**Hand-over after the visit, long-range survey vehicle**

The customer is an integrator. They buy bare vehicles, fit payloads and run seabed and acoustic surveys from port to port, with no ship. They want a large uncrewed underwater vehicle on hydrogen fuel cells, three a year.

**Range and speed**
- 4,500 km at 3 knots; 8 knots for 3 hours.
- Working depth 1,500 m.
- Nothing discharged on the way.

**Payload**
- Forward bay: 500 kg and 2,500 litres. Items of 1.1 x 0.7 m leave through the belly.
- Aft bay: 500 kg, including their towed array, 32 mm thick, 45 m long, bend radius 150 mm. Haul it in against 500 N at 0.15 m/s or more.
- They ballast payloads to float level, but want 30 kg of correction either way at each end.

**On station and at the surface**
- Hold still against 350 N sideways at each end.
- Antenna tip 1.75 m above the deck.

**Handling**
- Ships in a 40 ft container: 12.03 m long inside, door 2.34 m wide and 2.28 m high. Parts may come off.
- Quay crane: 11 t with payload, in slings. It must hold if half the slings go slack.
- The quay fills hydrogen and oxygen at 500 bar.

**Electrical**
- 300 V main supply, 20 kW of propulsion motors, IP68.

**Faults**
- Losing one fuel cell, one propeller or one control surface must still let it come home at 3 knots.
- If the main supply fails, it must surface by itself.

**Money**
- About €5 million each, with at most €100,000 in tooling. They expect to open the hull themselves between missions, with hand tools.

# The design

## What the container and the crane leave

The container allows 12.03 m of length. The crane allows 11 t, of which payload takes 1 t. Four cases size the vehicle:

- 1,500 m of water is 15 MPa. I size pressure parts for 2,000 m, 20 MPa.
- At 8 knots the drag is about 2.2 kN, an estimate.
- At 3 knots I allow 1.4 kW for everything aboard.
- With half the slings slack, four points lift 9,650 kg, or 24 kN each if they share evenly.

## Main choices

| Choice | Taken | Loses, and why |
|---|---|---|
| Hull | Flooded skin over a frame, small dry housings | One dry hull, 1.7 m across: 15 MPa x 1,700 / (2 x 140 MPa) = 91 mm wall, 9.9 t for 8 m of tube |
| Section | 1.7 m square, 300 mm corners | Round: a 3 x 3 stack of 480 mm cylinders needs 1.93 m, and every panel is curved |
| Propulsion | Two counter-rotating propellers | One: its loss ends the mission |
| Fins | Four at 45 degrees | Upright cross: a 750 mm lower fin reaches 350 mm under the belly |

Five sections bolt together: nose, forward bay, energy section, aft bay and tail. Length is 11.89 m.

## Gas in, water kept

Four cylinders hold 57.6 kg of hydrogen, and two hold 460 kg of oxygen. The product water, about 518 kg, stays in one tank, so weight doesn't drift. Its four cells keep the water from running to the low end.

At 60% conversion, 57.6 kg x 33.3 kWh/kg gives 1,150 kWh. With 50 kWh of batteries that is 4,770 km at 1.4 kW. At 66% it is 5,200 km.

Each fuel cell gives 2 kW, so one carries the cruise. The sprint draws about 14 kW. Less 4 kW from the cells, the batteries last 5 hours.

The dry housings are 6061 tube, 420 mm outside and 370.5 mm at the seats. Hoop stress at 20 MPa is 2 x 20 x 210² / (210² - 185²), about 180 MPa.

## Eight pins for the slings

Eight pins stand 170 mm out of the sides, so a sling goes on without opening the skin. The peak moment is 24 kN x 103 mm = 2.5 kN m on 44.6 mm, or 284 MPa. Stainless 316 yields near 205 MPa, so the pins are 17-4PH, condition H1150, at about 725 MPa. A slack sling could slide off these plain pins, so each needs a removable collar that keeps it on the inner half. None of the changes asked for here and below is in the model yet, and all must be before release. Over the pins the vehicle is 2.04 m wide. The fins come off to pass the container's door.

## What each axis needs and gets

| Axis | Needs | Gets |
|---|---|---|
| Propeller | 185 N m at 310 rpm | 225 N m, direct drive |
| Flap | about 250 N m, full helm at 8 knots | 1.4 N m x 160 x 0.7 = 157 N m; 431 at peak. Reducer: 178 and 484 |
| Mast | about 580 N m of drag at 3 knots | 8 kN x 88 mm = 700 N m |
| Hover arm | about 140 N m on its hatch at 3 knots | 400 N m, with brake |
| Bay door | about 50 N m, in air | 3 kN x 74 mm = 220 N m |
| Winch | about 300 N m, with friction in the guide | 400 N m, with brake |

Direct drive leaves the propellers no gearbox to wear on a month's run. A pair of 6209 bearings at the outer end takes thrust both ways, and the inner bearing slides. Motors and flap actuators are oil-filled, just above sea pressure, so their cases stay thin.

Full helm at 8 knots exceeds the flap's continuous torque. I accept it for short turns.

Once the mast is up, its levers bear on a stop, so drag doesn't load the ram.

## Standing still

Two ducted thrusters swing out on arms and push sideways, 450 N each. The nose one rises above the deck and the tail one drops under the belly. Pushing the same way, their rolling moments cancel. Turning on the spot, they add: 2 x 450 N x 1.25 m heels the vehicle about 8 degrees.

Depth is held by pumping oil between a pressure tank and a 90-litre bladder at each end. Half full, each bladder gives about 40 kg either way.

## Open bellies

The bays have no keel beams, so payloads can drop through. Diagonal braces between the side beams carry the shear. With both doors down, the forward opening is 836 x 1,286 mm. The array leaves through a tube bent at 150 mm.

## Pieces at three vehicles a year

The tooling limit settles the skin. Moulded glass-epoxy would be stiffer, but needs moulds and hand work for every panel. A flooded skin bears only flow, so ABS sheet does, and it weighs almost nothing in water. One plug forms both nose shells, since the second is the first turned over. The tail shells are made the same way.

| Pieces | Material | Process, and what it asks |
|---|---|---|
| Nose, tail and side shells | ABS | vacuum-formed; draft on the nose |
| Other panels, hatches | ABS | cut flat; bent hot where curved |
| Strakes, flaps | ABS | routed from block on both flanks |
| Frames, braces | aluminium 5052 | laser-cut 12 mm plate; most frames as equal halves |
| Beams | aluminium 6061 | sawn square tube, 80 mm in the hull and 50 mm in the doors, with flood holes |
| Housings, motor cases | aluminium 6061 | housing tubes sawn and honed, caps and cases turned; hard anodised |
| Propeller blades | aluminium 6061 | milled on both faces |
| Lifting pins, flap stocks | 17-4PH | turned |
| Mast head | HDPE | rotationally moulded |

Gas cylinders, fuel cells, batteries, motors, reducers, rams, thrusters and sensors are bought.

## Cables, assembly and service

Trunks run through lined 64 mm holes in the frames' corners to oil-filled junction boxes. High-pressure gas runs in stainless tube. So does the oil to the buoyancy tanks, where the sea would crush a hose.

Frames and beams are welded first. Housings, actuators and motors are closed on the bench. Cylinders and housings then slide in lengthwise, the sections are bolted, and harness, skins, fins and propellers follow. Panels come off with M8 screws. A gas cylinder comes out only after the energy section is parted from its neighbour, at eight M16 bolts.

## Check against the brief

| Target | Verdict |
|---|---|
| 4,500 km | To be tested; 4,770 to 5,200 km if 1.4 kW holds |
| 8 knots, 3 h | To be tested; 5 h on estimated drag |
| 1,500 m | To be tested, ported caps first |
| No discharge | Met, with little room: at most 518 kg of water in a 520-litre tank |
| Forward bay | Met: about 3,100 litres; 836 x 1,286 mm opening; 500 kg puts about 15 MPa in two beams, to which the customer fits their own mounts |
| Aft bay, 500 kg | Met on the same beams; the winch leaves little room |
| Array | Speed met: 0.2 m/s on the bare drum, where it is slowest. Bend radius missed: a taut line rides on the tube's inner wall, at 150 - 20 = 130 mm, and the tube's mouth isn't flared. The tube must be bent at 170 mm or more, as 170 - 20 = 150, and get a mouthpiece flared as gently, fitted after the belly panel. Pull to be tested, as friction is a guess |
| 30 kg trim | Met, 40 kg |
| 350 N sideways | Met, 450 N |
| Antenna 1.75 m | Met, 1.99 m, if the mast goes up before the vehicle surfaces |
| Container | Met: 11.89 x 2.04 x 1.70 m, fins off, mast folded |
| Crane 11 t | Met: listed at 8,000 kg, 8,650 kg ready to dive, 9,650 kg with payload, once the hull has drained; the belly needs drain holes sized for the hoisting speed, or trapped water overloads the crane |
| Half the slings slack | Pins hold at 284 MPa; welds to be load-tested |
| 300 V, 20 kW | Met, two 10 kW motors |
| IP68 | To be tested |
| Filling at 500 bar | To be tested; the cylinders are rated for it, but the couplings sit deep under a deck panel that must come off. They must rise to just under that panel, well apart, and refuse each other's hose, so that nobody reaches in among 500 bar lines |
| Hull opened with hand tools | Met; the panels are held by M8 socket screws |
| One loss, home at 3 knots | Propeller met for a fault in its drive, but missed if its seal leaks, as one compensator serves that side's motor and both its flaps; each motor and each flap needs its own, six in all. Fuel cell missed if it fails by a leak: one cell can carry the cruise, but the alarm shuts the gas to both and stops the drives. Each cell needs its own alarm and its own gas and water valves, which hold back the sea and leave the other cell and the drives on; without them a flooded housing also fills the water tank. Whether the vehicle can carry a flooded housing home is to be tested. Steering on three flaps to be tested |
| Surfacing | Missed if a leak in the power distributor's housing ends the main supply, as it also ends the standby battery that the drop weight's release needs; the release must get its own battery and trigger elsewhere, and the drop weight must free over 135 kg: 80 kg of heavy trim, and up to 55 kg of seawater in that housing, 370 mm across and 500 mm long inside. Otherwise to be tested; the drop weight frees 118 kg, against 80 kg of heavy trim |
| €5 million, €100,000 tooling | Not costed; served by sheet skins, shared plugs and laser-cut frames |

Weak spots I accept:

- Both fuel cells share one regulator for each gas, and both motors share one inverter housing.
- The mast may move only at 3 knots or less, and must go up under water. In air its flooded head, about 50 kg of water at 1.86 m, would ask 900 N m of a ram that gives 700.

design.py (build123d, millimetres) builds the pieces and their assembly, and ends with product, the parts list, where each made piece names the folder of its shop programs. Its other words: bodies: what moves as one, the first standing still; joins: how the copies of a body hold; joints: a tree, each at 0 in the pose drawn; stops: copies that meet at the end of a range; loops: pins that close a linkage; couples: gears, screws, belts and cables; cables: drawn only; order: each copy with the way it comes from, and how far; show: about six seconds of the product at work; yearly: how many are made in a year; spec: the ratings, loads, sizes and flows of such a product; drives: what moves each axis; tools: tool points with their payload; balances: it walks, flies, swims or balances. Part 1 of 4:

FILE: design.py
"""Extra-large fuel cell underwater vehicle: five bolted sections under a free-flooding skin.

x runs forward, y to port and z up. Heights are measured from the hull's axis.
"""

import functools
from collections import defaultdict, namedtuple
from contextlib import contextmanager
from math import asin, cos, degrees, hypot, prod, radians, sin, sqrt, tan

from build123d import *


# Hull
HALF = 850
CORNER = 300
FLAT = HALF - CORNER
SKIN = 12
INNER = HALF - SKIN
SEAM = 2  # each panel stops this far short of its seam
X_NOSE, X_FORE, X_AFT, X_TAIL = 3500, 1900, -2180, -3400  # faces between the sections
X_MID = (X_FORE + X_AFT) / 2
SECTIONS = {"Fore": (X_FORE, X_NOSE), "Mid": (X_AFT, X_FORE), "Aft": (X_TAIL, X_AFT)}
Taper = namedtuple("Taper", "length radius slope end_radius")
PARALLEL = 100  # nose and tail run straight this far
NOSE_TAPER = Taper(1600, 3500, 22, 200)
TAIL_TAPER = Taper(2750, 6000, 20, CORNER)
NOSE_BAND = 200  # half width of the bent strips between the nose shells
NOSE_DRAFT = 1.2  # on the flats of the nose shells
TAIL_SKIN = 10  # of the tail's side shells
STERN_SEAM = 2340
SIDE_HATCH_Z = 265
SKIN_SCREW_X = {"Fore": (-690, -230, 230, 690), "Mid": (-1950, -1380, -810, -240, 240, 810, 1380, 1950), "Aft": (-450, 0, 450)}
LIFT_PIN_X = {"Fore": (2070, 3460), "Mid": (-1890,), "Aft": (-3330,)}
LIFT_PIN_D, LIFT_PIN_OUT = 48, 170

# Frame
PLATE = 12
FRAME_HALF = INNER - 1
BEAM, BEAM_WALL = 80, 12
FLOOD_D, FLOOD_IN = 14, 240  # every hollow piece but the housings fills with water
LINER = 4  # rubber strip in the seats and cable ways
BEAM_MID = INNER - BEAM / 2
BEAM_IN = INNER - BEAM
SIDE_BEAM_Z, DECK_BEAM_Y, END_BEAM = 410, 500, 330
NOTCH_PLAY = 0.6
RING_GUSSET = 250
BRACE_FOOT = {"Fore": 400, "Aft": 170}
SECTION_BOLTS = [(795, 345), (795, -345), (250, 795), (250, -795)]
DUCT, DUCT_D, LANE_D = 712, 64, 90  # cable ways in the four corners, and between the cylinders
CLEAT, CLEAT_H = 40, 25
FOAM, TAIL_FOAM, TAIL_FOAM_Z = (568, 736, 80), (470, 400, 300), 300
FOAM_BAYS = {-90: 5, 0: 5, 90: 3}  # bays with foam to port, under the deck and to starboard: the motors and housings lie to port
TRIM, TRIM_AT, TRIM_BOLT_Y, TRIM_STACK = (400, 340, 40), (250, -545), 120, 2  # plates on each face of the nose's web
WEIGHT = (540, 800, 40)
RELEASE_H, BRIDGE_W = 35, 400

# Energy section
CRADLE_PITCH = 580
CRADLE_X = [X_MID + (k - 2.5) * CRADLE_PITCH for k in range(6)]
SLOT_PITCH = 504
CRADLE_RIB_W, KEEL_RIB_W = 250, 150
CYLINDER_D, CYLINDER_L, CYLINDER_DOME, WATER_TANK_L, VALVE_L = 480, 3600, 200, 3800, 100
WATER_CELLS, WATER_WALL, WATER_BULKHEAD = 4, 26, 5
POD_D, POD_BORE, POD_SEAT_D, POD_SEAT_L, POD_LEAD_IN = 420, 370, 370.5, 65, 2  # for 2,000 m of water
BATTERY_L = 900
LUG_OUT, LUG_T = 24, 18  # band clamp's screw, outside the band
FLANGE_PITCH = 130  # two-bolt flanges of pumps, boxes and sensors
REGULATOR_PITCH = 90
CAP_FLANGE, CAP_SPIGOT, CAP_SEALS, CAP_SCREW_R = 30, 50, (20, 40), 198
POD_TUBE = {"Long": 1050, "Short": 600}
PORTS = [(-105, 30), (-40, 75), (40, 75), (105, 30)]
PLUG_L, PLUG_M, POWER_PLUG_M = 45, 16, 24
TRAY_W, TRAY_T, TRAY_BEND, TRAY_Y, TRAY_LEG = 258, 5, 7.5, -126, 80  # the tray's long edges ride in the bore
TRAY_SCREWS = [(-70, -80), (70, -80)]
FOOT_X = 62
FUEL_CELL = (305, 251, 864)
FUEL_CELL_Z, FUEL_CELL_FEET = 45, (60, 800)
UNIT_W, UNIT_L, UNIT_Z, UNIT_FEET = 230, 180, (50, 250), (30, 150)
UNIT_H = {"Vehicle computer": 200, "Inertial navigator": 170, "Propulsion inverter": 220, "Power distributor": 150}
SAFETY_BOARD, SAFETY_HOLES = (110, 80), (100, 70)
BOARD_T, STANDOFF_L = 1.6, 12

# Nose and tail bays, measured from each section's face with the hover well upward
BAY_FRAMES = (0, 350, 750)
SONAR_FRAME, RAM_FRAME, FIN_FRAME, MOTOR_FRAME = 1320, 1800, 2128, 2370
TANK_X, TANK_L, TANK_Z = 60, 1150, -100
BAY_POD_X, BAY_POD_Y = 260, 520
BLADDER_X, BLADDER_L = 150, 800
PAD_Y, PAD_Z = 570, 490  # pump and junction box
SWITCH_Y, SWITCH_Z = 775, 370  # close under the skin, where a hand magnet reaches it
WELL_HALF, WELL_FLOOR = 195, 355
WINDOW, WINDOW_HALF, HATCH = (76, 970), 180, (90, 967)
HOVER_PIVOT, THRUSTER_AT = (230, 715), (760, 520)
HOVER_PLATE_Y, ARM_Y = 200, 150
HATCH_BARS, HATCH_SCREW_Y = (330, 620), 120
THRUSTER_D, THRUSTER_PAD = 300, [(-200, -35), (-200, 35)]
GEAR_FLANGE, GEAR_FLANGE_T, GEAR_PCD, GEAR_SHAFT_L = 200, 15, 175, 112
BOSS_D, BOSS_BORE, BOSS_L = 80, 45.2, 50
LOG_X, LOG_D, LOG_SHELF_Z = 230, 160, -690  # the Doppler log's face shows in the belly
MODEM_Z = 400

# Bay doors
DOORS = {"Fore": (X_FORE + PLATE + 3, 3347), "Aft": (X_TAIL + PLATE + 3, X_AFT - PLATE - 3)}
DOOR_EDGES = (3, 545)
DOOR_PIVOT, DOOR_RAM_BASE, LEVER = (440, -810), (715, -345), 120
DOOR_BEAM, DOOR_BEAM_WALL, DOOR_BEAM_Y, DOOR_RIB_IN = 50, 10, (110, 340), 37
DOOR_SCREW_X = (-480, 0, 480)
PIVOT_D, PIVOT_BUSH_D, BUSH_FLANGE_T, FORK_HOLE = 16, 20, 2, 16.25
POST_D, POST_SINK, END_PLAY = 50, 15, 0.5
RAM_LENGTHS = (430, 630)
RAM_EYE_W, RAM_D, RAM_BODY, RAM_ROD_D, RAM_ROD_L = 24, 70, (35, 370), 25, 320

# Winch
WINCH_X, WINCH_Z, WINCH_BEAM_X, WINCH_CHEEK_Y = (X_AFT + X_TAIL) / 2, 60, 450, 170
DRUM_D, DRUM_WALL, DRUM_W, DRUM_FLANGE_D, DRUM_FLANGE_T, COIL_D = 400, 10, 200, 800, 8, 680
LINE_D, LINE_Z = 32, 260
GUIDE_D, GUIDE_WALL, GUIDE_R, GUIDE_X, GUIDE_LEG = 50, 5, 150, 2290, 40
LINE_WINDOW, LINE_WINDOW_Z = (180, 140, 40), 235  # the line sweeps the drum's width and depth
TOW_LINE = [(X_TAIL - GUIDE_X, -540, 0), (-5975, -1510, 30), (-6880, -2390, 60), (-8730, -2880, 86)]  # x, z and lean aft of the line in the water

# Mast, measured along it from its hinge
MAST_X, MAST_Z, MAST_RAKE = -4570, 660, 5
STALK_D, STALK_WALL = 90, 8
FAIRING_AT, COLLAR_AT, COLLAR_H, COLLAR_SOCKET = 630, 1190, 185, 55
COLLAR_BORE = 90
HEAD_D, HEAD_L, HEAD_WALL, NECK_D, NECK_SCREW_Z = 290, 950, 10, 120, 28
MAST_FOOT, MAST_FOOT_W, MAST_PIN_D, MAST_BUSH_D, MAST_CHEEK_Y = 110, 219, 20, 25, 110
MAST_LEVER_ANGLE, MAST_RAM_BASE = -35, (-5090, 500)
MAST_TOE_Z, MAST_TOE_W, MAST_STOP = -140, 30, 40
MAST_SLOT_TAIL, MAST_SLOT_DECK = (1260, 120), (1180, 160)  # length and half width

# Fins, measured along the stock from where the axes of one side's pair cross
FIN_X, FIN_Y = -5660, 440
FIN_ANGLES = (-45, 45, 135, 225)
FIN_ROOT, FIN_TIP, STRAKE_TIP = 380, 1245, 1200
FLAP_CHORD, FLAP_ROOT_T, FLAP_TIP_T, FLAP_EDGE = 390, 88, 44, 5
AXIS_Z = (FIN_TIP + FLAP_TIP_T / 2) * cos(radians(45))
FLAP_HEEL = (495, 400)  # height of the flap's root at the stock and at its trailing edge
STRAKE_CHORD, STRAKE_TIP_CHORD, FIN_GAP = 1120, 80, 3
STOCK_D, STOCK_TOP, STOCK_PINS, SPAR_D, SPAR_L = 45, 790, (570, 720), 36, 330
SPAR_SOCKET, SPAR_SOCKET_L, SPAR_SOCKET_S = 70, 120, (370, 330)
FIN_PLATE_W, FIN_PLATE_T, SEAT_PLAY, ACTUATOR_S = 200, 25, 0.25, 335
PIN_D = 13  # spring pins
KEY_GRIP = 0.03  # keyseats in shafts are this much under their keys, P9
SEAT_GRIP = 0.006  # on the radius of each ball bearing's seat, m5

# Flap actuator, measured from its mounting face toward the output
ACT_R, ACT_FLANGE_R, ACT_FLANGE_T, ACT_BOLT_R, ACT_TIE_R = 70, 90, 12, 78, 63
ROLLER_BORE, ROLLER_D, ROLLER_W, ROLLER_INNER_R, ROLLER_OUTER_R = 55, 120, 15, 32.5, 52.5
SPLINE_D, SPLINE_W, SPLINE_Z, SPLINE_BOLT_R, FLEX_Z, FLEX_BOSS_T, FLEX_BOLT_R, WAVE_Z = 110, 14, -47, 50, -23.2, 6.8, 20, -67.2
GEAR_CASE_END, MOTOR_CASE_END, SHIELD_END, ACT_END, ACT_SPIGOT = -79, -122, -130, -185, 11
ACT_STATOR_D, ACT_STACK, ACT_STACK_Z = 85, 13, -103
ACT_FRONT_BEARING_Z, ACT_REAR_BEARING_Z, ROTOR_FLOAT, ACT_PORT_R = -82, -120, 0.3, 26
ACT_NOSE_END, ACT_SEAL_Z, ACT_BUSH_L, SOCKET_D, SOCKET_FLOOR, SOCKET_END, SOCKET_PIN_Z = 70, 26, 30, 70, 22, 105, 88
DRIVER_D, DRIVER_HOLE_R, DRIVER_Z = 100, 44, SHIELD_END - ACT_SPIGOT - STANDOFF_L - BOARD_T
DRIVER_PLUGS = {"supply": (-36, 3), "bus": (20, 38), "hall": (-22, 37), "motor": (-8, -33.5)}
ROD_D, ROD_Z = 4, (-147.5, -12)
LEAD_WAY_R = 33

# Propulsion, measured aft from the motor frame
PROP_Y, PROP_R, PROP_Z = 480, 445, 888
PROPELLER_TURN = {"port": 90, "starboard": 0}
MOTOR_R, MOTOR_BORE, MOTOR_FLANGE_R, MOTOR_BOLT_R, MOTOR_TIE_R = 165, 300, 195, 180, 157.5
MOTOR_CAP_T, MOTOR_SPIGOT, MOTOR_END, MOTOR_PORT_R = 22, 16, 192, 100
STACK_Z, STACK_L, ROTOR_D, ROTOR_BORE = 66, 80, 240, 200
JOURNAL_D, BEARING_D, BEARING_W, INNER_BEARING_Z, OUTER_BEARING_Z = 45, 85, 19, 39, 750  # 6209
BEARING_FLOAT = 1  # the outer pair takes the thrust both ways, and the inner bearing slides
TUBE_D, TUBE_BORE, TUBE_Z, TUBE_BOLT_R, SEAL_BOLT_R = 110, 70, (200, 800), 45, 49
SHAFT_END_D, SHAFT_Z, COUPLING_END, DRUM_SEAT_D = 40, (420, 915), 480, 55
HUB_D, HUB_Z, HUB_FLOOR, SHANK_D, SHANK_R, BLADE_PIN_R, SPINNER_L = 160, (832, 944), 917, 45, 30, 55, 66
BLADE_PITCH = 950  # 8 knots at 310 rpm
BLADE_ROWS = [(130, 74, 38), (170, 112, 28), (215, 122, 21), (270, 112, 16), (330, 92, 12), (390, 68, 9), (PROP_R, 40, 6)]  # radius, chord, thickness

THREAD_PITCH = {3: 0.5, 4: 0.7, 5: 0.8, 6: 1, 8: 1.25, 10: 1.5, 12: 1.75, 16: 2, 24: 3}
CLEARANCE = {3: 3.4, 5: 5.5, 6: 6.6, 8: 9, 10: 11, 12: 13.5, 16: 17.5}
UP = (Align.CENTER, Align.CENTER, Align.MIN)
DOWN = (Align.CENTER, Align.CENTER, Align.MAX)
FLIP = Rot(180, 0, 0)
NOSE = Pos(X_NOSE, 0, 0)
TAIL = Pos(X_TAIL, 0, 0) * Rot(0, 180, 0)  # the tail is laid out like the nose, so belly up


# ---------------------------------------------------------------- features

def facing(origin, normal, x_dir=None):
    return Plane(origin, x_dir=x_dir, z_dir=normal).location


def bolt_circle(radius, count, z=0, start=0, under=False):
    """Places round the z axis, on a face that looks up, or down."""
    return [Rot(0, 0, start + 360 * k / count) * Pos(radius, 0, z) * (FLIP if under else Pos()) for k in range(count)]


def round_about(radius, count, z, start=0):
    """Places on a cylinder's side, looking outward."""
    return [Rot(0, 0, start + 360 * k / count) * Pos(radius, 0, z) * Rot(0, 90, 0) for k in range(count)]


def drill(places, d, depth):
    with Locations(*places):
        Cylinder(d / 2, depth, align=DOWN, mode=Mode.SUBTRACT)


def drill_across(places, d, length):
    drill([place * Pos(0, 0, length / 2) for place in places], d, length)


def drill_to_point(places, d, depth):
    drill(places, d, depth)
    with Locations(*(place * Pos(0, 0, -depth) * FLIP for place in places)):
        Cone(d / 2, 0, d / 2 / tan(radians(59)), align=UP, mode=Mode.SUBTRACT)


def tap(places, d, depth):
    """A blind thread, drilled three pitches deeper."""
    drill(places, d, depth)
    drill(places, d - THREAD_PITCH[d], depth + 3 * THREAD_PITCH[d])


def countersink(places, depth=SKIN + 2):
    """For M8 screws to ISO 10642."""
    cutter = Solid.revolve(half_section([(0, -depth), (CLEARANCE[8] / 2, -depth), (CLEARANCE[8] / 2, -4.5), (10, 1), (0, 1)]).face(), 360, Axis.Z)
    with Locations(*places):
        add(cutter, mode=Mode.SUBTRACT)


def chamfered(profile):
    """The corners of a turned profile: (r, z), or (r, z, chamfer)."""
    corners = []
    for k, (r, z, *size) in enumerate(profile):
        for other in (profile[k - 1], profile[(k + 1) % len(profile)]) if size else ():
            share = size[0] / hypot(other[0] - r, other[1] - z)
            corners.append((r + (other[0] - r) * share, z + (other[1] - z) * share))
        corners += [] if size else [(r, z)]
    return corners


def half_section(profile):
    with BuildSketch(Plane.XZ) as section:
        with BuildLine():
            Polyline(*chamfered(profile), close=True)
        make_face()
    return section.sketch


def groove(r, z, width=4, depth=2.4):
    """A groove in an outside diameter, for a profile that rises in z. The default suits a 3 mm O-ring."""
    return [(r, z - width / 2), (r - depth, z - width / 2), (r - depth, z + width / 2), (r, z + width / 2)]


def outline(points, radius=0):
    with BuildSketch() as shape:
        with BuildLine():
            Polyline(*points, close=True)
        make_face()
        if radius:
            fillet(shape.vertices(), radius)
    return shape.sketch if shape.sketch.faces()[0].normal_at().Z > 0 else -shape.sketch.faces()[0]


def keyseat(r, z, width, length, depth):
    extrude(Plane((0, r - depth, z), x_dir=(0, 0, 1), z_dir=(0, 1, 0)) * slot_shape(length, width - KEY_GRIP), depth + 1, mode=Mode.SUBTRACT)


def keyway(width, reach, z0, z1):
    with Locations((0, reach / 2, z0)):
        Box(width, reach, z1 - z0, align=UP, mode=Mode.SUBTRACT)


def slot_shape(length, width):
    with BuildSketch() as shape:
        SlotOverall(length, width)
    return shape.sketch


# ---------------------------------------------------------------- hull lines

Contour = namedtuple("Contour", "start runs")  # runs: (length, radius), radius 0 if straight; each arc turns toward the axis


def contour(taper):
    """The line of the deck from a section's face round its end and back along the belly."""
    slope, tip = radians(taper.slope), taper.end_radius
    straight = (taper.length - PARALLEL - taper.radius * sin(slope) - tip * (1 - sin(slope))) / cos(slope)
    end = HALF - taper.radius * (1 - cos(slope)) - straight * sin(slope) - tip * cos(slope)
    side = [(PARALLEL, 0), (taper.radius * slope, taper.radius), (straight, 0), (tip * radians(90 - taper.slope), tip)]
    return Contour((0, HALF), [*side, (2 * end, 0), *side[::-1]])


NOSE_LINE, TAIL_LINE = contour(NOSE_TAPER), contour(TAIL_TAPER)
SIDE_LINE = Contour((-FLAT, HALF), [(2 * FLAT, 0), (CORNER * radians(90), CORNER)])


def girth(line):
    return sum(length for length, _ in line.runs)


def spot(line, s, inset=0):
    """The point at s along a contour, inset under it, and the contour's slope there."""
    (x, z), slope = line.start, 0
    for length, radius in line.runs:
        run = min(s, length)
        if radius:
            turned = slope + run / radius
            x, z, slope = x + radius * (sin(turned) - sin(slope)), z + radius * (cos(turned) - cos(slope)), turned
        else:
            x, z = x + run * cos(slope), z - run * sin(slope)
        s -= run
        if s <= 0:
            break
    return x - inset * sin(slope), z - inset * cos(slope), slope


def along(line, x, inset=0):
    """How far along a contour the station x lies."""
    low, high = -100, girth(line) / 2
    while high - low > 1e-7:
        middle = (low + high) / 2
        low, high = (middle, high) if spot(line, middle, inset)[0] < x else (low, middle)
    return round(low, 5)


def height(line, x, inset=0):
    return spot(line, along(line, x, inset), inset)[1]


def on_skin(line, x, y=0):
    """The place on the skin's outside over station x of its inside, looking outward."""
    px, pz, slope = spot(line, along(line, x, SKIN))
    return Pos(px, y, pz) * Rot(0, degrees(slope), 0)


def stretches(line, s0, s1):
    """The straights and arcs of a contour between s0 and s1, as (from, to, radius)."""
    found, s = [], 0
    for k, (length, radius) in enumerate(line.runs):
        a, b = max(s, s0) if k else s0, min(s + length, s1)
        found += [(a, b, radius)] if b - a > 1e-3 else []
        s += length
    return found


def trace(line, s0, s1, inset):
    edges = []
    for a, b, radius in stretches(line, s0, s1):
        p, m, q = (spot(line, s, inset)[:2] for s in (a, (a + b) / 2, b))
        edges.append(Edge.make_three_point_arc(p, m, q) if radius else Edge.make_line(p, q))
    return edges


def strip(line, s0, s1, y0, y1, proud=0):
    """Bent sheet that follows a contour, its edges square to the surface."""
    ends = [Edge.make_line(spot(line, s, -proud)[:2], spot(line, s, SKIN + proud)[:2]) for s in (s0, s1)]
    section = Face(Wire([*trace(line, s0, s1, -proud), *trace(line, s0, s1, SKIN + proud), *ends]))
    return Solid.extrude(Plane.XZ.offset(-y0) * section, (0, y1 - y0, 0))


def side_view(line, inset):
    """All that a contour encloses, from 200 behind its section's face."""
    edges = trace(line, 0, girth(line), inset)[1:-1]
    top, bottom = edges[0] @ 0, edges[-1] @ 1
    corners = [bottom, Vector(-200, bottom.Y), Vector(-200, top.Y), top]
    return Wire([*edges, *(Edge.make_line(p, q) for p, q in zip(corners, corners[1:]))])


@functools.cache
def nose_body(inset):
    """The port side of the nose, inset under its skin; deck, belly and front fall away by their draft."""
    lean = radians(NOSE_DRAFT)
    sloped = NOSE_TAPER._replace(length=NOSE_TAPER.length + 300, end_radius=100)
    views = [Plane.XZ.offset(-y) * side_view(contour(sloped), inset / cos(lean) + (y - NOSE_BAND) * tan(lean)) for y in (0, HALF + 20)]
    with BuildPart() as body:
        add(Solid.make_loft(views, ruled=True))
        extrude(Face(side_view(contour(sloped), inset)), HALF + 50, both=True, mode=Mode.INTERSECT)
        split(bisect_by=Plane((NOSE_TAPER.length, NOSE_BAND, 0), z_dir=(cos(lean), sin(lean), 0)).offset(-inset), keep=Keep.BOTTOM)
        fillet([e for e in body.edges() if e.center().Y > NOSE_BAND and e.bounding_box().size.X > 30], CORNER - inset)
        fillet([e for e in body.faces().sort_by(Axis.X)[-1].edges() if e.center().Y > 1], NOSE_TAPER.end_radius - inset)
    return body.part


@functools.cache
def tail_body(inset):
    """The port side of the tail outboard of its flat panels, inset under its skin: the corner radius rolled round a wedge."""
    runs = stretches(TAIL_LINE, 0, girth(TAIL_LINE))
    core = [spot(TAIL_LINE, s, CORNER)[:2] for s in (runs[0][1], sum(runs[1][:2]) / 2, runs[1][1], runs[2][1])]
    with BuildPart() as body:
        with BuildSketch(Plane.XZ):
            with BuildLine():
                Polyline((-400, 0), (-400, FLAT), core[0])
                ThreePointArc(*core[:3])
                Polyline(core[2], core[3], (core[3][0], 0))
                mirror(about=Plane.XZ)
            make_face()
        extrude(amount=-FLAT)
        offset(amount=CORNER - inset, kind=Kind.ARC)
    return body.part


@functools.cache
def side_body(length, inset):
    with BuildPart() as body:
        with BuildSketch(Plane.YZ):
            RectangleRounded(2 * (HALF - inset), 2 * (HALF - inset), CORNER - inset)
        extrude(amount=length / 2, both=True)
    return body.part


# ---------------------------------------------------------------- skin screws

def centre(section):
    return sum(SECTIONS[section]) / 2


def span(section):
    return SECTIONS[section][1] - SECTIONS[section][0]


def nose_shell_screws(frame_x):
    """Two on the side and one each on deck and belly, of the port shell."""
    side = [Rot(-90, 0, 0) * on_skin(NOSE_LINE, frame_x, y) for y in (-240, 240)]
    sloped = on_skin(NOSE_LINE, frame_x, NOSE_BAND) * Rot(-NOSE_DRAFT, 0, 0) * Pos(0, 60, 0)
    under = FLIP * on_skin(NOSE_LINE, frame_x, -NOSE_BAND) * Rot(NOSE_DRAFT, 0, 0) * Pos(0, -60, 0)
    return [*side, sloped, under]


def cleat_x(frame_x):
    """Cleats stand against a bulkhead's face, and astride every other frame."""
    return frame_x + PLATE / 2 if frame_x else PLATE + CLEAT / 2


def nose_band_screws(frame_x):
    return [on_skin(NOSE_LINE, cleat_x(frame_x), y) for y in (-110, 110)]


def tail_side_screws(frame_x):
    z = 240 if frame_x < RAM_FRAME else 90 if frame_x < FIN_FRAME else 0
    return [facing((cleat_x(frame_x), HALF, k), (0, 1, 0), (1, 0, 0)) for k in sorted({-z, z})]


def tail_panel_screws(frame_x):
    return [on_skin(TAIL_LINE, cleat_x(frame_x), y) for y in (-470, 470)]


NOSE_FRAMES = (*BAY_FRAMES, SONAR_FRAME)
NOSE_SHELL_SCREWS = {x: nose_shell_screws(cleat_x(x))[:2 if x == SONAR_FRAME else 4] for x in NOSE_FRAMES}
NOSE_DECK_SCREWS = {x: nose_band_screws(x) for x in (0, SONAR_FRAME)}
NOSE_BELLY_SCREWS = {x: nose_band_screws(x) for x in (0, BAY_FRAMES[2], SONAR_FRAME)}
TAIL_SIDE_SCREWS = {x: tail_side_screws(x) for x in (0, BAY_FRAMES[2], RAM_FRAME, MOTOR_FRAME)}
TAIL_PANEL_SCREWS = {x: tail_panel_screws(x) for x in (0, BAY_FRAMES[2], RAM_FRAME, FIN_FRAME)}
STERN_SCREWS = [turn * on_skin(TAIL_LINE, cleat_x(MOTOR_FRAME), y) for turn in (Pos(), FLIP) for y in (-300, 300)]
SIDE_HATCH_CLEAT_Z = 200
STRIP_SCREW_Y = (-330, 0, 330)


def every(screws):
    return [place for places in screws.values() for place in places]


def side_screws(section, heights):
    return [facing((x, HALF, z), (0, 1, 0), (1, 0, 0)) for x in SKIN_SCREW_X[section] for z in heights]


def deck_screws(xs):
    return [Pos(x, y, HALF) for x in xs for y in (-DECK_BEAM_Y, DECK_BEAM_Y)]


def side_hatch_cleats():
    reach = span("Aft") / 2 - PLATE - CLEAT / 2
    return [facing((x, HALF, SIDE_HATCH_CLEAT_Z), (0, 1, 0), (1, 0, 0)) for x in (-reach, reach)]


def strip_screws():
    return [Pos(X_NOSE - PLATE - CLEAT / 2, y, -HALF) * FLIP for y in STRIP_SCREW_Y]


def hatch_screws(line):
    return [on_skin(line, x, y) for x in HATCH_BARS for y in (-HATCH_SCREW_Y, HATCH_SCREW_Y)]


def fin_place(angle):
    """A fin's own frame: z along its stock, x forward."""
    return Pos(FIN_X, FIN_Y if sin(radians(angle)) < 0 else -FIN_Y, 0) * Rot(angle, 0, 0)


SPAR_X = [X_TAIL - frame + SPAR_SOCKET / 2 - FIN_X for frame in (RAM_FRAME, FIN_FRAME)]


# ---------------------------------------------------------------- skins

def make_nose_shell():
    with BuildPart() as shell:
        add(nose_body(0))
        add(nose_body(SKIN), mode=Mode.SUBTRACT)
        split(bisect_by=Plane.YZ.offset(SEAM))
        split(bisect_by=Plane.XZ.offset(-NOSE_BAND - 0.5), keep=Keep.BOTTOM)
        countersink(every(NOSE_SHELL_SCREWS))
    return shell.part


def hover_window(line):
    return along(line, WINDOW[0]), along(line, WINDOW[1]), -WINDOW_HALF, WINDOW_HALF


def hover_hatch(line):
    return along(line, HATCH[0]), along(line, HATCH[1]), 3 - WINDOW_HALF, WINDOW_HALF - 3


# Bent sheets: contour, outline, windows, and round holes (s, y, diameter), all measured on the outside
Bent = namedtuple("Bent", "line outline windows holes")
NOSE_STRIP = (SEAM, girth(NOSE_LINE) / 2 - 0.5, 0.5 - NOSE_BAND, NOSE_BAND - 0.5)
STERN_S = along(TAIL_LINE, STERN_SEAM)
TAIL_Y = (0.5 - FLAT, FLAT - 0.5)
AFT_X = (SEAM - span("Aft") / 2, span("Aft") / 2 - SEAM)
NOSE_DECK = Bent(NOSE_LINE, NOSE_STRIP, [hover_window(NOSE_LINE)], [])
NOSE_BELLY = Bent(NOSE_LINE, NOSE_STRIP, [], [(along(NOSE_LINE, LOG_X), 0, LOG_D + 8)])
TAIL_DECK = Bent(TAIL_LINE, (SEAM, STERN_S, *TAIL_Y), [(-10, along(TAIL_LINE, MAST_SLOT_TAIL[0]), -MAST_SLOT_TAIL[1], MAST_SLOT_TAIL[1])], [])
TAIL_BELLY = Bent(TAIL_LINE, (1 - PLATE, STERN_S, *TAIL_Y), [hover_window(TAIL_LINE)], [(along(TAIL_LINE, GUIDE_X, SKIN / 2), 0, GUIDE_D + 16)])
STERN = Bent(TAIL_LINE, (STERN_S + 1, girth(TAIL_LINE) - STERN_S - 1, *TAIL_Y), [], [(girth(TAIL_LINE) / 2, y, TUBE_D + 6) for y in (-PROP_Y, PROP_Y)])
NOSE_HATCH, TAIL_HATCH = (Bent(line, hover_hatch(line), [], []) for line in (NOSE_LINE, TAIL_LINE))
SIDE_HATCH = Bent(SIDE_LINE, (FLAT - SIDE_HATCH_Z + SEAM, girth(SIDE_LINE), *AFT_X), [], [])


def aft_shoulder(hand):
    pins = [(FLAT + SIDE_BEAM_Z, hand * (x - centre("Aft")), LIFT_PIN_D + 2) for x in LIFT_PIN_X["Aft"]]
    return Bent(SIDE_LINE, (FLAT + SIDE_HATCH_Z + SEAM, girth(SIDE_LINE), *AFT_X), [], pins)


SHOULDER_UP, SHOULDER_DOWN = (facing((0, 0, 0), (0, 1, 0), (0, 0, way)) for way in (1, -1))  # lay SIDE_LINE on the port side


def bent_sheet(sheet, screws):
    with BuildPart() as panel:
        add(strip(sheet.line, *sheet.outline))
        for window in sheet.windows:
            add(strip(sheet.line, *window, proud=5), mode=Mode.SUBTRACT)
        for s, y, d in sheet.holes:
            x, z, slope = spot(sheet.line, s, -5)
            drill([Pos(x, y, z) * Rot(0, degrees(slope), 0)], d, SKIN + 10)
        countersink(screws)
    return panel.part


def make_nose_deck():
    return bent_sheet(NOSE_DECK, every(NOSE_DECK_SCREWS))


def make_nose_belly():
    return bent_sheet(NOSE_BELLY, every(NOSE_BELLY_SCREWS))


def make_tail_deck():
    return bent_sheet(TAIL_DECK, every(TAIL_PANEL_SCREWS))


def make_tail_belly():
    return bent_sheet(TAIL_BELLY, every(TAIL_PANEL_SCREWS))


def make_stern_panel():
    return bent_sheet(STERN, STERN_SCREWS)


def make_nose_hatch():
    return bent_sheet(NOSE_HATCH, hatch_screws(NOSE_LINE))


def make_tail_hatch():
    return bent_sheet(TAIL_HATCH, hatch_screws(TAIL_LINE))


def make_side_hatch():
    return bent_sheet(SIDE_HATCH, [SHOULDER_DOWN.inverse() * p for p in side_screws("Aft", [-SIDE_BEAM_Z]) + side_hatch_cleats()])


def make_port_aft_shoulder():
    return bent_sheet(aft_shoulder(1), [SHOULDER_UP.inverse() * p for p in side_screws("Aft", [SIDE_BEAM_Z])])


def make_starboard_aft_shoulder():
    return bent_sheet(aft_shoulder(-1), [SHOULDER_UP.inverse() * p for p in side_screws("Aft", [SIDE_BEAM_Z])])


def make_tail_shell():
    with BuildPart() as shell:
        add(tail_body(0))
        add(tail_body(TAIL_SKIN), mode=Mode.SUBTRACT)
        split(bisect_by=Plane.YZ.offset(SEAM))
        split(bisect_by=Plane.XZ.offset(-FLAT - 0.5), keep=Keep.BOTTOM)
        countersink(every(TAIL_SIDE_SCREWS))
        for fin in (TAIL.inverse() * fin_place(angle) for angle in (-45, 225)):
            drill([fin * Pos(0, 0, 650)], STOCK_D + 5, 300)
            drill([fin * Pos(x, 0, 700) for x in SPAR_X], SPAR_D + 4, 300)
    return shell.part


def side_panel(section, hand):
    """A side with both its shoulders. The starboard one is turned end for end."""
    with BuildPart() as panel:
        add(side_body(span(section) - 2 * SEAM, 0))
        add(side_body(span(section), SKIN), mode=Mode.SUBTRACT)
        split(bisect_by=Plane.XZ.offset(-FLAT - 0.5), keep=Keep.BOTTOM)
        countersink(side_screws(section, (-SIDE_BEAM_Z, SIDE_BEAM_Z)))
        drill([facing((hand * (x - centre(section)), HALF, SIDE_BEAM_Z), (0, 1, 0)) for x in LIFT_PIN_X[section]], LIFT_PIN_D + 2, SKIN)
    return panel.part


def make_port_fore_side():
    return side_panel("Fore", 1)


def make_starboard_fore_side():
    return side_panel("Fore", -1)


def make_port_mid_side():
    return side_panel("Mid", 1)


def make_starboard_mid_side():
    return side_panel("Mid", -1)


def flat_panel(x0, x1, screws, notch=None):
    """A deck or belly panel, with a notch (length, half width) in its end at x0."""
    with BuildPart() as panel:
        with BuildSketch(Plane.XY.offset(INNER)):
            with Locations((x0, 0)):
                Rectangle(x1 - x0, 2 * FLAT - 1, align=(Align.MIN, Align.CENTER))
                if notch:
                    RectangleRounded(2 * notch[0], 2 * notch[1], 20, mode=Mode.SUBTRACT)
        extrude(amount=SKIN)
        countersink(screws)
    return panel.part


MID_SCREWS = deck_screws([x for x in SKIN_SCREW_X["Mid"] if x > 0])
STRIP_SEAT = Pos(X_NOSE, 0, 0) * FLIP


def make_fore_deck():
    return flat_panel(SEAM - span("Fore") / 2, span("Fore") / 2 - SEAM, deck_screws(SKIN_SCREW_X["Fore"]))


def make_mid_deck():
    return flat_panel(0.5, span("Mid") / 2 - SEAM, MID_SCREWS)  # in two halves


def make_aft_deck():
    return flat_panel(*AFT_X, deck_screws(SKIN_SCREW_X["Aft"]), MAST_SLOT_DECK)


def make_mid_belly():
    return flat_panel(0.5, span("Mid") / 2 + PLATE - 1, MID_SCREWS, (WEIGHT[0] / 2 + 3, WEIGHT[1] / 2 + 3))  # in two halves


def make_belly_strip():
    return flat_panel(DOORS["Fore"][1] + 2 * SEAM - X_NOSE, -SEAM, [STRIP_SEAT.inverse() * p for p in strip_screws()])


def door_length(section):
    return DOORS[section][1] - DOORS[section][0]


def door_screws():
    return [Pos(x, y, -HALF) * FLIP for x in DOOR_SCREW_X for y in DOOR_BEAM_Y]


def door_panel(section):
    with BuildPart() as panel:
        with BuildSketch(Plane.XY.offset(-HALF)):
            with Locations((0, sum(DOOR_EDGES) / 2)):
                Rectangle(door_length(section), DOOR_EDGES[1] - DOOR_EDGES[0])
        extrude(amount=SKIN)
        countersink(door_screws())
    return panel.part


def make_fore_door():
    return door_panel("Fore")


def make_aft_door():
    return door_panel("Aft")


# ---------------------------------------------------------------- frames and beams

def across(x, hand=1):
    """The place of a frame whose aft face stands at x; hand -1 turns a half over to the other side."""
    return facing((x + (hand < 0) * PLATE, 0, 0), (hand, 0, 0), (0, hand, 0))


def holes(points, d):
    drill([Pos(*point, PLATE) for point in points], d, PLATE)


def both_sides(points):
    return sorted({(way * y, z) for y, z in points for way in (1, -1)})


def four_ways(y, z):
    return both_sides([(y, z), (y, -z)])


def flange_holes(y, z, turn=0, pitch=FLANGE_PITCH):
    return [(y + way * pitch / 2 * cos(radians(turn)), z + way * pitch / 2 * sin(radians(turn))) for way in (1, -1)]


def keep_port_half():
    split(bisect_by=Plane.YZ)


def hull_frame_blank(keel_beams):
    with BuildSketch() as blank:
        RectangleRounded(2 * FRAME_HALF, 2 * FRAME_HALF, CORNER - SKIN - 1)
        with Locations(*four_ways(BEAM_MID, SIDE_BEAM_Z)):
            Rectangle(BEAM, BEAM + NOTCH_PLAY, mode=Mode.SUBTRACT)
        with Locations(*(four_ways(DECK_BEAM_Y, BEAM_MID) if keel_beams else both_sides([(DECK_BEAM_Y, BEAM_MID)]))):
            Rectangle(BEAM + NOTCH_PLAY, BEAM, mode=Mode.SUBTRACT)
        with Locations(*four_ways(DUCT, DUCT)):
            Circle(DUCT_D / 2, mode=Mode.SUBTRACT)
        with Locations(*both_sides(SECTION_BOLTS)):
            Circle(CLEARANCE[16] / 2, mode=Mode.SUBTRACT)
    return blank.sketch


HYDROGEN = [(-SLOT_PITCH, SLOT_PITCH), (0, SLOT_PITCH), (SLOT_PITCH, SLOT_PITCH), (0, 0)]
OXYGEN = [(-SLOT_PITCH, 0), (SLOT_PITCH, 0)]
WATER = (0, -SLOT_PITCH)
POD_SLOTS = [(-SLOT_PITCH, -SLOT_PITCH), (SLOT_PITCH, -SLOT_PITCH)]
GAP = SLOT_PITCH / 2  # middle of the gap between four cylinders


def lug_angle(y, z):
    """The lugs of the lowest row's band clamps point to the side beams and the keel rib, and all others to the cradle rib."""
    if z < 0:
        return {-SLOT_PITCH: 158, 0: -65, SLOT_PITCH: 22}[y]
    return {(False, False): 45, (False, True): -45, (True, False): 135, (True, True): -135}[y > 0, z > 0]


def lug_point(y, z, d, angle):
    return y + (d / 2 + LUG_OUT) * cos(radians(angle)), z + (d / 2 + LUG_OUT) * sin(radians(angle))


def make_cradle_half():
    with BuildPart() as frame:
        extrude(hull_frame_blank(keel_beams=True), PLATE)
        holes([*HYDROGEN, *OXYGEN, WATER], CYLINDER_D + 2 * LINER)
        holes(POD_SLOTS, POD_D + 2 * LINER)
        holes([(GAP, -GAP)], LANE_D)
        holes([lug_point(*slot, CYLINDER_D, lug_angle(*slot)) for slot in [*HYDROGEN, *OXYGEN, WATER]], 12)
        holes([lug_point(*slot, POD_D, lug_angle(*slot)) for slot in POD_SLOTS], 12)
        holes([(GAP, GAP), *flange_holes(GAP, GAP, pitch=REGULATOR_PITCH)], 8)
        keep_port_half()
    return frame.part


RIB_TOP = GAP + PLATE / 2


def make_cradle_rib():
    """Lies behind the first cradle, between two rows of cylinders, and takes their lengthwise load from the lugs to the sides."""
    with BuildPart() as rib:
        Box(CRADLE_RIB_W, 2 * BEAM_MID, PLATE, align=DOWN)
    return rib.part


def make_rib_gusset():
    """Hangs an end of the cradle rib under a lifting beam."""
    with BuildPart() as gusset:
        Box(CRADLE_RIB_W, SIDE_BEAM_Z - BEAM / 2 - RIB_TOP, PLATE, align=(Align.CENTER, Align.MIN, Align.MIN))
    return gusset.part


def make_keel_rib():
    """Takes the water tank's lengthwise load to the keel beams."""
    with BuildPart() as rib:
        Box(KEEL_RIB_W, 2 * DECK_BEAM_Y - BEAM, PLATE, align=DOWN)
    return rib.part


def ring_half(mast):
    top = [(RING_GUSSET + 200, BEAM_IN), (RING_GUSSET, 420), (0, 420)] if mast else [(RING_GUSSET + 200, BEAM_IN), (0, BEAM_IN)]
    opening = [(0, -BEAM_IN), (RING_GUSSET, -BEAM_IN), (BEAM_IN - 90, -RING_GUSSET - 90), (BEAM_IN - 90, -RING_GUSSET), (BEAM_IN - 30, -RING_GUSSET + 60), (BEAM_IN - 30, RING_GUSSET + 230), *top]
    with BuildPart() as frame:
        extrude(hull_frame_blank(keel_beams=False), PLATE)
        keep_port_half()
        extrude(outline([(y, min(z, BEAM_IN - 30)) for y, z in opening]), PLATE, mode=Mode.SUBTRACT)
        if mast:
            extrude(mast_notch(MAST_SLOT_DECK[1], 500), PLATE, mode=Mode.SUBTRACT)
    return frame.part


def mast_notch(half_width, floor):
    with BuildSketch() as notch:
        with Locations((0, floor + 250 * (1 if floor > 0 else -1))):
            RectangleRounded(2 * half_width, 500, 30)
    return notch.sketch


def make_ring_half():
    return ring_half(mast=False)


def make_mast_ring_half():
    return ring_half(mast=True)


def bay_cleats(nose, x):
    """The skin screws that go into cleats on the frame at x."""
    if nose:
        shells = NOSE_SHELL_SCREWS[x]
        return [*shells, *(FLIP * p for p in shells), *NOSE_DECK_SCREWS.get(x, []), *(FLIP * p for p in NOSE_BELLY_SCREWS.get(x, []))]
    port = [p * Pos(0, 0, SKIN - TAIL_SKIN) for p in TAIL_SIDE_SCREWS.get(x, [])] + TAIL_PANEL_SCREWS.get(x, [])
    return [*port, *(FLIP * p for p in port), *(STERN_SCREWS if x == MOTOR_FRAME else [])]


def bay_frame_blank(nose, x):
    """A frame that clears the tapering skin, notched for its cleats and pierced for the four beams."""
    high = height(NOSE_LINE if nose else TAIL_LINE, x + PLATE, SKIN) - 2
    wide = high if nose else FRAME_HALF
    with BuildSketch() as blank:
        RectangleRounded(2 * wide, 2 * (high - 8 * nose), CORNER + 15 if x else CORNER - SKIN)
        for screw in bay_cleats(nose, x) if x else []:
            normal = Plane(screw).z_dir
            floor = (screw * Pos(0, 0, -SKIN - CLEAT_H)).position
            sink = abs(floor.X - x - PLATE * (normal.X > 0)) * normal.X / hypot(normal.Y, normal.Z)
            with Locations(Pos(floor.Y, floor.Z) * Rot(0, 0, -degrees(asin(normal.Y / hypot(normal.Y, normal.Z))) if normal.Z > 0 else 180 + degrees(asin(normal.Y / hypot(normal.Y, normal.Z)))) * Pos(0, -sink)):
                Rectangle(CLEAT + 0.4, 2 * CLEAT, align=(Align.CENTER, Align.MIN), mode=Mode.SUBTRACT)
        if x != MOTOR_FRAME:
            with Locations(*four_ways(END_BEAM + NOTCH_PLAY / 2, END_BEAM + NOTCH_PLAY / 2)):
                Rectangle(BEAM + NOTCH_PLAY, BEAM + NOTCH_PLAY, mode=Mode.SUBTRACT)
    return blank.sketch


TANK_LUG, BAY_POD_LUG = -45, 90


def bay_half(nose, x):
    with BuildPart() as frame:
        extrude(bay_frame_blank(nose, x), PLATE)
        holes([(0, TANK_Z)], CYLINDER_D + 2 * LINER)
        holes([(BAY_POD_Y, 0)], POD_D + 2 * LINER)
        holes([(PAD_Y, PAD_Z), (PAD_Y, -PAD_Z)], DUCT_D)
        if x:
            extrude(mast_notch(WELL_HALF, WELL_FLOOR), PLATE, mode=Mode.SUBTRACT)
        else:
            holes(four_ways(DUCT, DUCT), DUCT_D)
            holes(SECTION_BOLTS, CLEARANCE[16])
        if x == BAY_FRAMES[1]:
            holes([lug_point(0, TANK_Z, CYLINDER_D, TANK_LUG), lug_point(BAY_POD_Y, 0, POD_D, BAY_POD_LUG)], 12)
            holes([*flange_holes(PAD_Y, -PAD_Z), *flange_holes(PAD_Y, -PAD_Z, 90), *flange_holes(SWITCH_Y, SWITCH_Z, 90)], 8)
        if nose and x == BAY_FRAMES[2]:
            holes([(TRIM_AT[0] + way * TRIM_BOLT_Y, TRIM_AT[1]) for way in (1, -1)], CLEARANCE[16])
        if not nose:
            extrude(mast_notch(MAST_SLOT_TAIL[1], -540) if x else mast_notch(MAST_SLOT_DECK[1], -500), PLATE, mode=Mode.SUBTRACT)
            with BuildSketch(), Locations((0, LINE_WINDOW_Z)):
                RectangleRounded(*LINE_WINDOW)
            extrude(amount=PLATE, mode=Mode.SUBTRACT)
        keep_port_half()
    return frame.part


def make_nose_bulkhead_half():
    return bay_half(True, BAY_FRAMES[0])


def make_nose_cradle_half():
    return bay_half(True, BAY_FRAMES[1])


def make_nose_web_half():
    return bay_half(True, BAY_FRAMES[2])


def make_tail_bulkhead_half():
    return bay_half(False, BAY_FRAMES[0])


def make_tail_cradle_half():
    return bay_half(False, BAY_FRAMES[1])


def make_tail_web_half():
    return bay_half(False, BAY_FRAMES[2])


def make_sonar_frame():
    with BuildPart() as frame:
        extrude(bay_frame_blank(True, SONAR_FRAME), PLATE)
        holes([(0, 0), (0, MODEM_Z)], 50)
        holes([(-380, 0), (380, 0), (0, -380)], 260)
        holes([*flange_holes(0, 0, 90), *flange_holes(0, MODEM_Z)], 8)
    return frame.part


COMPENSATOR_Y, FIN_BOX_Z = PROP_Y + MOTOR_PORT_R, -100


def make_ram_frame():
    with BuildPart() as frame:
        extrude(bay_frame_blank(False, RAM_FRAME), PLATE)
        holes([(0, LINE_Z)], LANE_D)
        holes([(0, FIN_BOX_Z)], DUCT_D)
        holes(both_sides([(PROP_Y - MOTOR_PORT_R, 0)]), 180)
        holes([*flange_holes(0, FIN_BOX_Z), *flange_holes(COMPENSATOR_Y, 0, 90), *flange_holes(-COMPENSATOR_Y, 0, 90)], 8)
    return frame.part


def make_fin_frame():
    with BuildPart() as frame:
        extrude(bay_frame_blank(False, FIN_FRAME), PLATE)
        with BuildSketch():
            with Locations(*both_sides([(PROP_Y - 20, 0)])):
                SlotOverall(380, 170)
        extrude(amount=PLATE, mode=Mode.SUBTRACT)
        holes([(0, LINE_Z)], GUIDE_D + 0.4)
        holes([(0, -100)], 360)
    return frame.part


def make_motor_frame():
    with BuildPart() as frame:
        extrude(bay_frame_blank(False, MOTOR_FRAME), PLATE)
        holes(both_sides([(PROP_Y, 0)]), 2 * MOTOR_R + 8)
        holes([(0, 0)], 400)
        for y in (-PROP_Y, PROP_Y):
            drill([Pos(y, 0) * p for p in bolt_circle(MOTOR_BOLT_R, 6, PLATE)], 10, PLATE)
    return frame.part


def box_beam(length, screws=(), pins=(), size=BEAM, wall=BEAM_WALL):
    """Square tube along x, its outer face toward +y."""
    with BuildPart() as beam:
        with BuildSketch(Plane.YZ):
            Rectangle(size, size)
            Rectangle(size - 2 * wall, size - 2 * wall, mode=Mode.SUBTRACT)
        extrude(amount=length / 2, both=True)
        drill([Pos(way * (length / 2 - FLOOD_IN), 0, size / 2) for way in (1, -1)], FLOOD_D, size)
        if screws:
            drill([facing((x, size / 2, 0), (0, 1, 0)) for x in screws], 8, wall)
        for x in pins:
            drill([facing((x, size / 2, 0), (0, 1, 0))], STOCK_D, size)
            drill([Pos(x, 0, size / 2)], PIN_D, size)
    return beam.part


def section_beam(section, lifting):
    return box_beam(span(section), SKIN_SCREW_X[section], [x - centre(section) for x in LIFT_PIN_X[section] if lifting])


def make_fore_beam():
    return section_beam("Fore", False)


def make_mid_beam():
    return section_beam("Mid", False)


def make_aft_beam():
    return section_beam("Aft", False)


def make_fore_lifting_beam():
    return section_beam("Fore", True)


def make_mid_lifting_beam():
    return section_beam("Mid", True)


def make_aft_lifting_beam():
    return section_beam("Aft", True)


def make_nose_beam():
    return box_beam(SONAR_FRAME + PLATE)


def make_tail_beam():
    return box_beam(FIN_FRAME + PLATE)


def make_winch_beam():
    return box_beam(2 * BEAM_IN)


def door_beam(section):
    return box_beam(door_length(section) - 2 * (DOOR_RIB_IN + PLATE), DOOR_SCREW_X, size=DOOR_BEAM, wall=DOOR_BEAM_WALL)


def make_fore_door_beam():
    return door_beam("Fore")


def make_aft_door_beam():
    return door_beam("Aft")


BEAM_TOP = END_BEAM + BEAM / 2


def make_bay_web():
    """Joins an upper and a lower beam between the first two frames, so that nose and tail don't rack."""
    with BuildPart() as web:
        extrude(outline([(PLATE, -BEAM_TOP), (BAY_FRAMES[1], -BEAM_TOP), (BAY_FRAMES[1], BEAM_TOP), (PLATE, BEAM_TOP)]), PLATE)
        holes([(BAY_GAP_X, -140), (BAY_GAP_X, 140)], 160)
    return web.part


def make_bay_brace():
    """Leads a beam's pull out to the section bolts and the side beams behind them."""
    with BuildPart() as brace:
        extrude(outline([(PLATE, 815), (PLATE, 725), (290, 300), (BAY_FRAMES[1], 300), (BAY_FRAMES[1], 345)]), PLATE)
    return brace.part


def module_brace(section):
    """A diagonal between the side beams, so that a module's skin carries no shear."""
    x, z, foot = span(section) / 2 - 32, SIDE_BEAM_Z - BEAM / 2, BRACE_FOOT[section]
    with BuildPart() as brace:
        extrude(outline([(x - foot, -z), (x, -z), (foot - x, z), (-x, z)]), PLATE)
    return brace.part


def make_module_brace():
    return module_brace("Aft")


def make_fore_module_brace():
    return module_brace("Fore")


def make_cleat():
    with BuildPart() as cleat:
        Box(CLEAT, CLEAT, CLEAT_H, align=DOWN)
        Hole(4)
    return cleat.part


LIFT_PIN = [(0, -BEAM), (STOCK_D / 2 - 0.2, -BEAM, 1), (STOCK_D / 2 - 0.2, 0), (LIFT_PIN_D / 2, 0), (LIFT_PIN_D / 2, SKIN + LIFT_PIN_OUT, 8), (0, SKIN + LIFT_PIN_OUT)]


def make_lifting_pin():
    with BuildPart() as pin:
        revolve(half_section(LIFT_PIN), Axis.Z)
        drill_across([facing((0, 0, -BEAM / 2), (1, 0, 0))], PIN_D, STOCK_D)
    return pin.part


def make_trim_weight():
    with BuildPart() as weight:
        with BuildSketch():
            RectangleRounded(*TRIM[:2], 20)
        extrude(amount=TRIM[2])
        with Locations((-TRIM_BOLT_Y, 0), (TRIM_BOLT_Y, 0)):
            Hole(CLEARANCE[16] / 2)
    return weight.part


def make_drop_weight():
    with BuildPart() as weight:
        with BuildSketch():
            RectangleRounded(*WEIGHT[:2], 20)
        extrude(amount=WEIGHT[2])
    return weight.part


SENSOR_FEET = [(0, -45), (0, 45)]


def shelf(length, width, at=0):
    """A welded plate with a sensor screwed under it."""
    with BuildPart() as plate:
        Box(length, width, PLATE, align=UP)
        holes([(at, 0)], 40)
        holes([(at + x, y) for x, y in SENSOR_FEET], CLEARANCE[8])
    return plate.part


BAY_GAP = BAY_FRAMES[1] - PLATE
BAY_GAP_X = (BAY_FRAMES[1] + PLATE) / 2


def make_release_bridge():
    return shelf(BRIDGE_W, 2 * DECK_BEAM_Y - BEAM)


def make_log_shelf():
    return shelf(BAY_GAP, 180, LOG_X - BAY_GAP_X)


# ---------------------------------------------------------------- door gear, hover arms and winch

DOOR_EYE = (DOOR_PIVOT[0], DOOR_PIVOT[1] + LEVER)


def make_door_rib():
    y, z = DOOR_PIVOT
    with BuildPart() as rib:
        extrude(outline([(60, -INNER), (y + 28, -INNER), (y + 28, z + LEVER + 26), (y - 26, z + LEVER + 26), (y - 90, z + 40), (60, z + 32)], 10), PLATE)
        holes([DOOR_PIVOT], PIVOT_BUSH_D)
        holes([DOOR_EYE], FORK_HOLE)
    return rib.part

def make_door_lug():
    """Stands on the outer door beam, and makes a fork with the rib."""
    (y, z), top, edge = DOOR_EYE, DOOR_BEAM - INNER, DOOR_BEAM_Y[1] + DOOR_BEAM / 2
    with BuildPart() as lug:
        extrude(outline([(edge - DOOR_BEAM, top), (edge, top), (edge, top - 42), (edge + 30, top - 42), (y + 28, z - 30), (y + 28, z + 26), (y - 26, z + 26)]), PLATE)
        holes([DOOR_EYE], FORK_HOLE)
    return lug.part


HINGE_IN = DOOR_RIB_IN - BUSH_FLANGE_T - END_PLAY
POSTS = {"Hinge post": HINGE_IN + 3, "Ram post": DOOR_RIB_IN + 3 + PLATE, "Long hinge post": X_NOSE - PLATE - DOORS["Fore"][1] + HINGE_IN}


def post_profile(name):
    """The screw's shoulder is sunk into the post, so that its thread bears no bending."""
    end = POSTS[name]
    return [(0, 0), (POST_D / 2, 0), (POST_D / 2, end, 1), (PIVOT_D / 2 + 0.01, end, 0.5), (PIVOT_D / 2 + 0.01, end - POST_SINK), (0, end - POST_SINK)]


def post(name):
    with BuildPart() as stub:
        revolve(half_section(post_profile(name)), Axis.Z)
        floor = POSTS[name] - POST_SINK
        if floor > 30:
            tap([Pos(0, 0, floor)], 12, 22)
        else:
            drill([Pos(0, 0, floor)], 12, floor)
    return stub.part


def make_hinge_post():
    return post("Hinge post")


def make_ram_post():
    return post("Ram post")


def make_long_hinge_post():
    return post("Long hinge post")


def gear_seat(x, z):
    holes([(x, z)], 60)
    drill([Pos(x, z) * p for p in bolt_circle(GEAR_PCD / 2, 4, PLATE)], 10, PLATE)


def make_hover_plate():
    with BuildPart() as plate:
        extrude(outline([(PLATE, 560), (BAY_FRAMES[1], 560), (BAY_FRAMES[1], 818), (PLATE, 818)]), PLATE)
        gear_seat(*HOVER_PIVOT)
    return plate.part


def hover_arm(line):
    (px, pz), (tx, tz) = HOVER_PIVOT, THRUSTER_AT
    top = [(x, height(line, x, SKIN) - 3) for x in (HATCH_BARS[1] + 35, HATCH_BARS[0] - 35)]
    with BuildPart() as arm:
        extrude(outline([(px - 60, pz + 50), (px - 60, pz - 60), (tx - 240, tz - 70), (tx - 165, tz - 70), (tx - 165, tz + 150), (top[0][0], tz + 200), *top], 10), PLATE)
        holes([HOVER_PIVOT], STOCK_D + 1)
        holes([(tx + x, tz + z) for x, z in THRUSTER_PAD], CLEARANCE[10])
        holes([(px + 220, pz - 30)], 130)
    return arm.part


def make_nose_hover_arm():
    return hover_arm(NOSE_LINE)


def make_tail_hover_arm():
    return hover_arm(TAIL_LINE)


def make_hatch_bar():
    with BuildPart() as bar:
        Box(CLEAT, 2 * ARM_Y, CLEAT_H, align=DOWN)
        with Locations((0, -HATCH_SCREW_Y), (0, HATCH_SCREW_Y)):
            Hole(4)
    return bar.part


HUB_BOSS = [(BOSS_BORE / 2, 0, 1), (BOSS_D / 2, 0), (BOSS_D / 2, BOSS_L, 1), (BOSS_BORE / 2, BOSS_L, 1)]


def make_hub_boss():
    with BuildPart() as boss:
        revolve(half_section(HUB_BOSS), Axis.Z)
        drill_across([facing((0, 0, BOSS_L / 2), (1, 0, 0))], PIN_D, BOSS_D)
    return boss.part


def make_winch_cheek():
    foot, reach = -SIDE_BEAM_Z + BEAM / 2 - WINCH_Z, WINCH_BEAM_X + BEAM / 2 - 10
    with BuildPart() as cheek:
        extrude(outline([(-reach, foot), (reach, foot), (reach, foot + 60), (90, 125), (-90, 125), (-reach, foot + 60)]), PLATE)
        extrude(outline([(-280, foot + 90), (280, foot + 90), (0, -110)], 30), PLATE, mode=Mode.SUBTRACT)
        gear_seat(0, 0)
    return cheek.part


def make_drum_flange():
    with BuildPart() as flange:
        Cylinder(DRUM_FLANGE_D / 2, DRUM_FLANGE_T, align=UP)
        Hole((STOCK_D + 1) / 2)
        with PolarLocations(120, 4):
            Hole(45)
    return flange.part


def make_drum_barrel():
    with BuildPart() as barrel:
        Cylinder(DRUM_D / 2, DRUM_W)
        Hole(DRUM_D / 2 - DRUM_WALL)
        drill(round_about(DRUM_D / 2, 1, 0), LINE_D + 1, 2 * DRUM_WALL)
    return barrel.part


GUIDE_START = (GUIDE_X - GUIDE_R - GUIDE_LEG, 0, LINE_Z)


def make_line_guide():
    with BuildPart() as guide:
        with BuildLine() as path:
            FilletPolyline(GUIDE_START, (GUIDE_X, 0, LINE_Z), (GUIDE_X, 0, LINE_Z + GUIDE_R + GUIDE_LEG), radius=GUIDE_R)
        with BuildSketch(Plane(GUIDE_START, z_dir=(1, 0, 0))):
            Circle(GUIDE_D / 2)
            Circle(GUIDE_D / 2 - GUIDE_WALL, mode=Mode.SUBTRACT)
        sweep(path=path.line)
    return guide.part


# ---------------------------------------------------------------- pressure housings

def pod_screws(z):
    return bolt_circle(CAP_SCREW_R, 4, z, 45, under=True)


def pod_tube(length):
    with BuildPart() as tube:
        seat, bore, end = POD_SEAT_D / 2, POD_BORE / 2, length - POD_SEAT_L
        revolve(half_section([(seat, 0, POD_LEAD_IN), (POD_D / 2, 0), (POD_D / 2, length), (seat, length, POD_LEAD_IN), (seat, end), (bore, end), (bore, POD_SEAT_L), (seat, POD_SEAT_L)]), Axis.Z)
        tap([mouth * place for mouth in (Pos(), Pos(0, 0, length) * FLIP) for place in pod_screws(0)], 8, 18)
    return tube.part


def make_fuel_cell_tube():
    return pod_tube(POD_TUBE["Long"])


def make_electronics_tube():
    return pod_tube(POD_TUBE["Short"])


CAP_R = POD_SEAT_D / 2 - 0.1
POD_CAP = [(0, -CAP_FLANGE), (POD_D / 2 - 1, -CAP_FLANGE, 3), (POD_D / 2 - 1, 0), (CAP_R, 0), *(corner for z in CAP_SEALS for corner in groove(CAP_R, z, 6, 3.9)), (CAP_R, CAP_SPIGOT, 2), (0, CAP_SPIGOT)]


def pod_cap(ported):
    with BuildPart() as cap:
        revolve(half_section(POD_CAP), Axis.Z)
        drill(pod_screws(-CAP_FLANGE), CLEARANCE[8], CAP_FLANGE)
        if ported:
            ports = [Pos(*port, -CAP_FLANGE) * FLIP for port in PORTS]
            drill(ports, POWER_PLUG_M, 30)
            drill(ports, POWER_PLUG_M - THREAD_PITCH[POWER_PLUG_M], CAP_FLANGE + CAP_SPIGOT)
            tap([Pos(*p, CAP_SPIGOT) for p in TRAY_SCREWS], 8, 18)
    return cap.part


def make_ported_cap():
    return pod_cap(ported=True)


def make_blank_cap():
    return pod_cap(ported=False)


TRAY_L = {size: length - 2 * CAP_SPIGOT - 30 for size, length in POD_TUBE.items()}
TRAY_FEET = {"Long": [FUEL_CELL_Z + z for z in FUEL_CELL_FEET], "Short": [z + foot for z in UNIT_Z for foot in UNIT_FEET]}
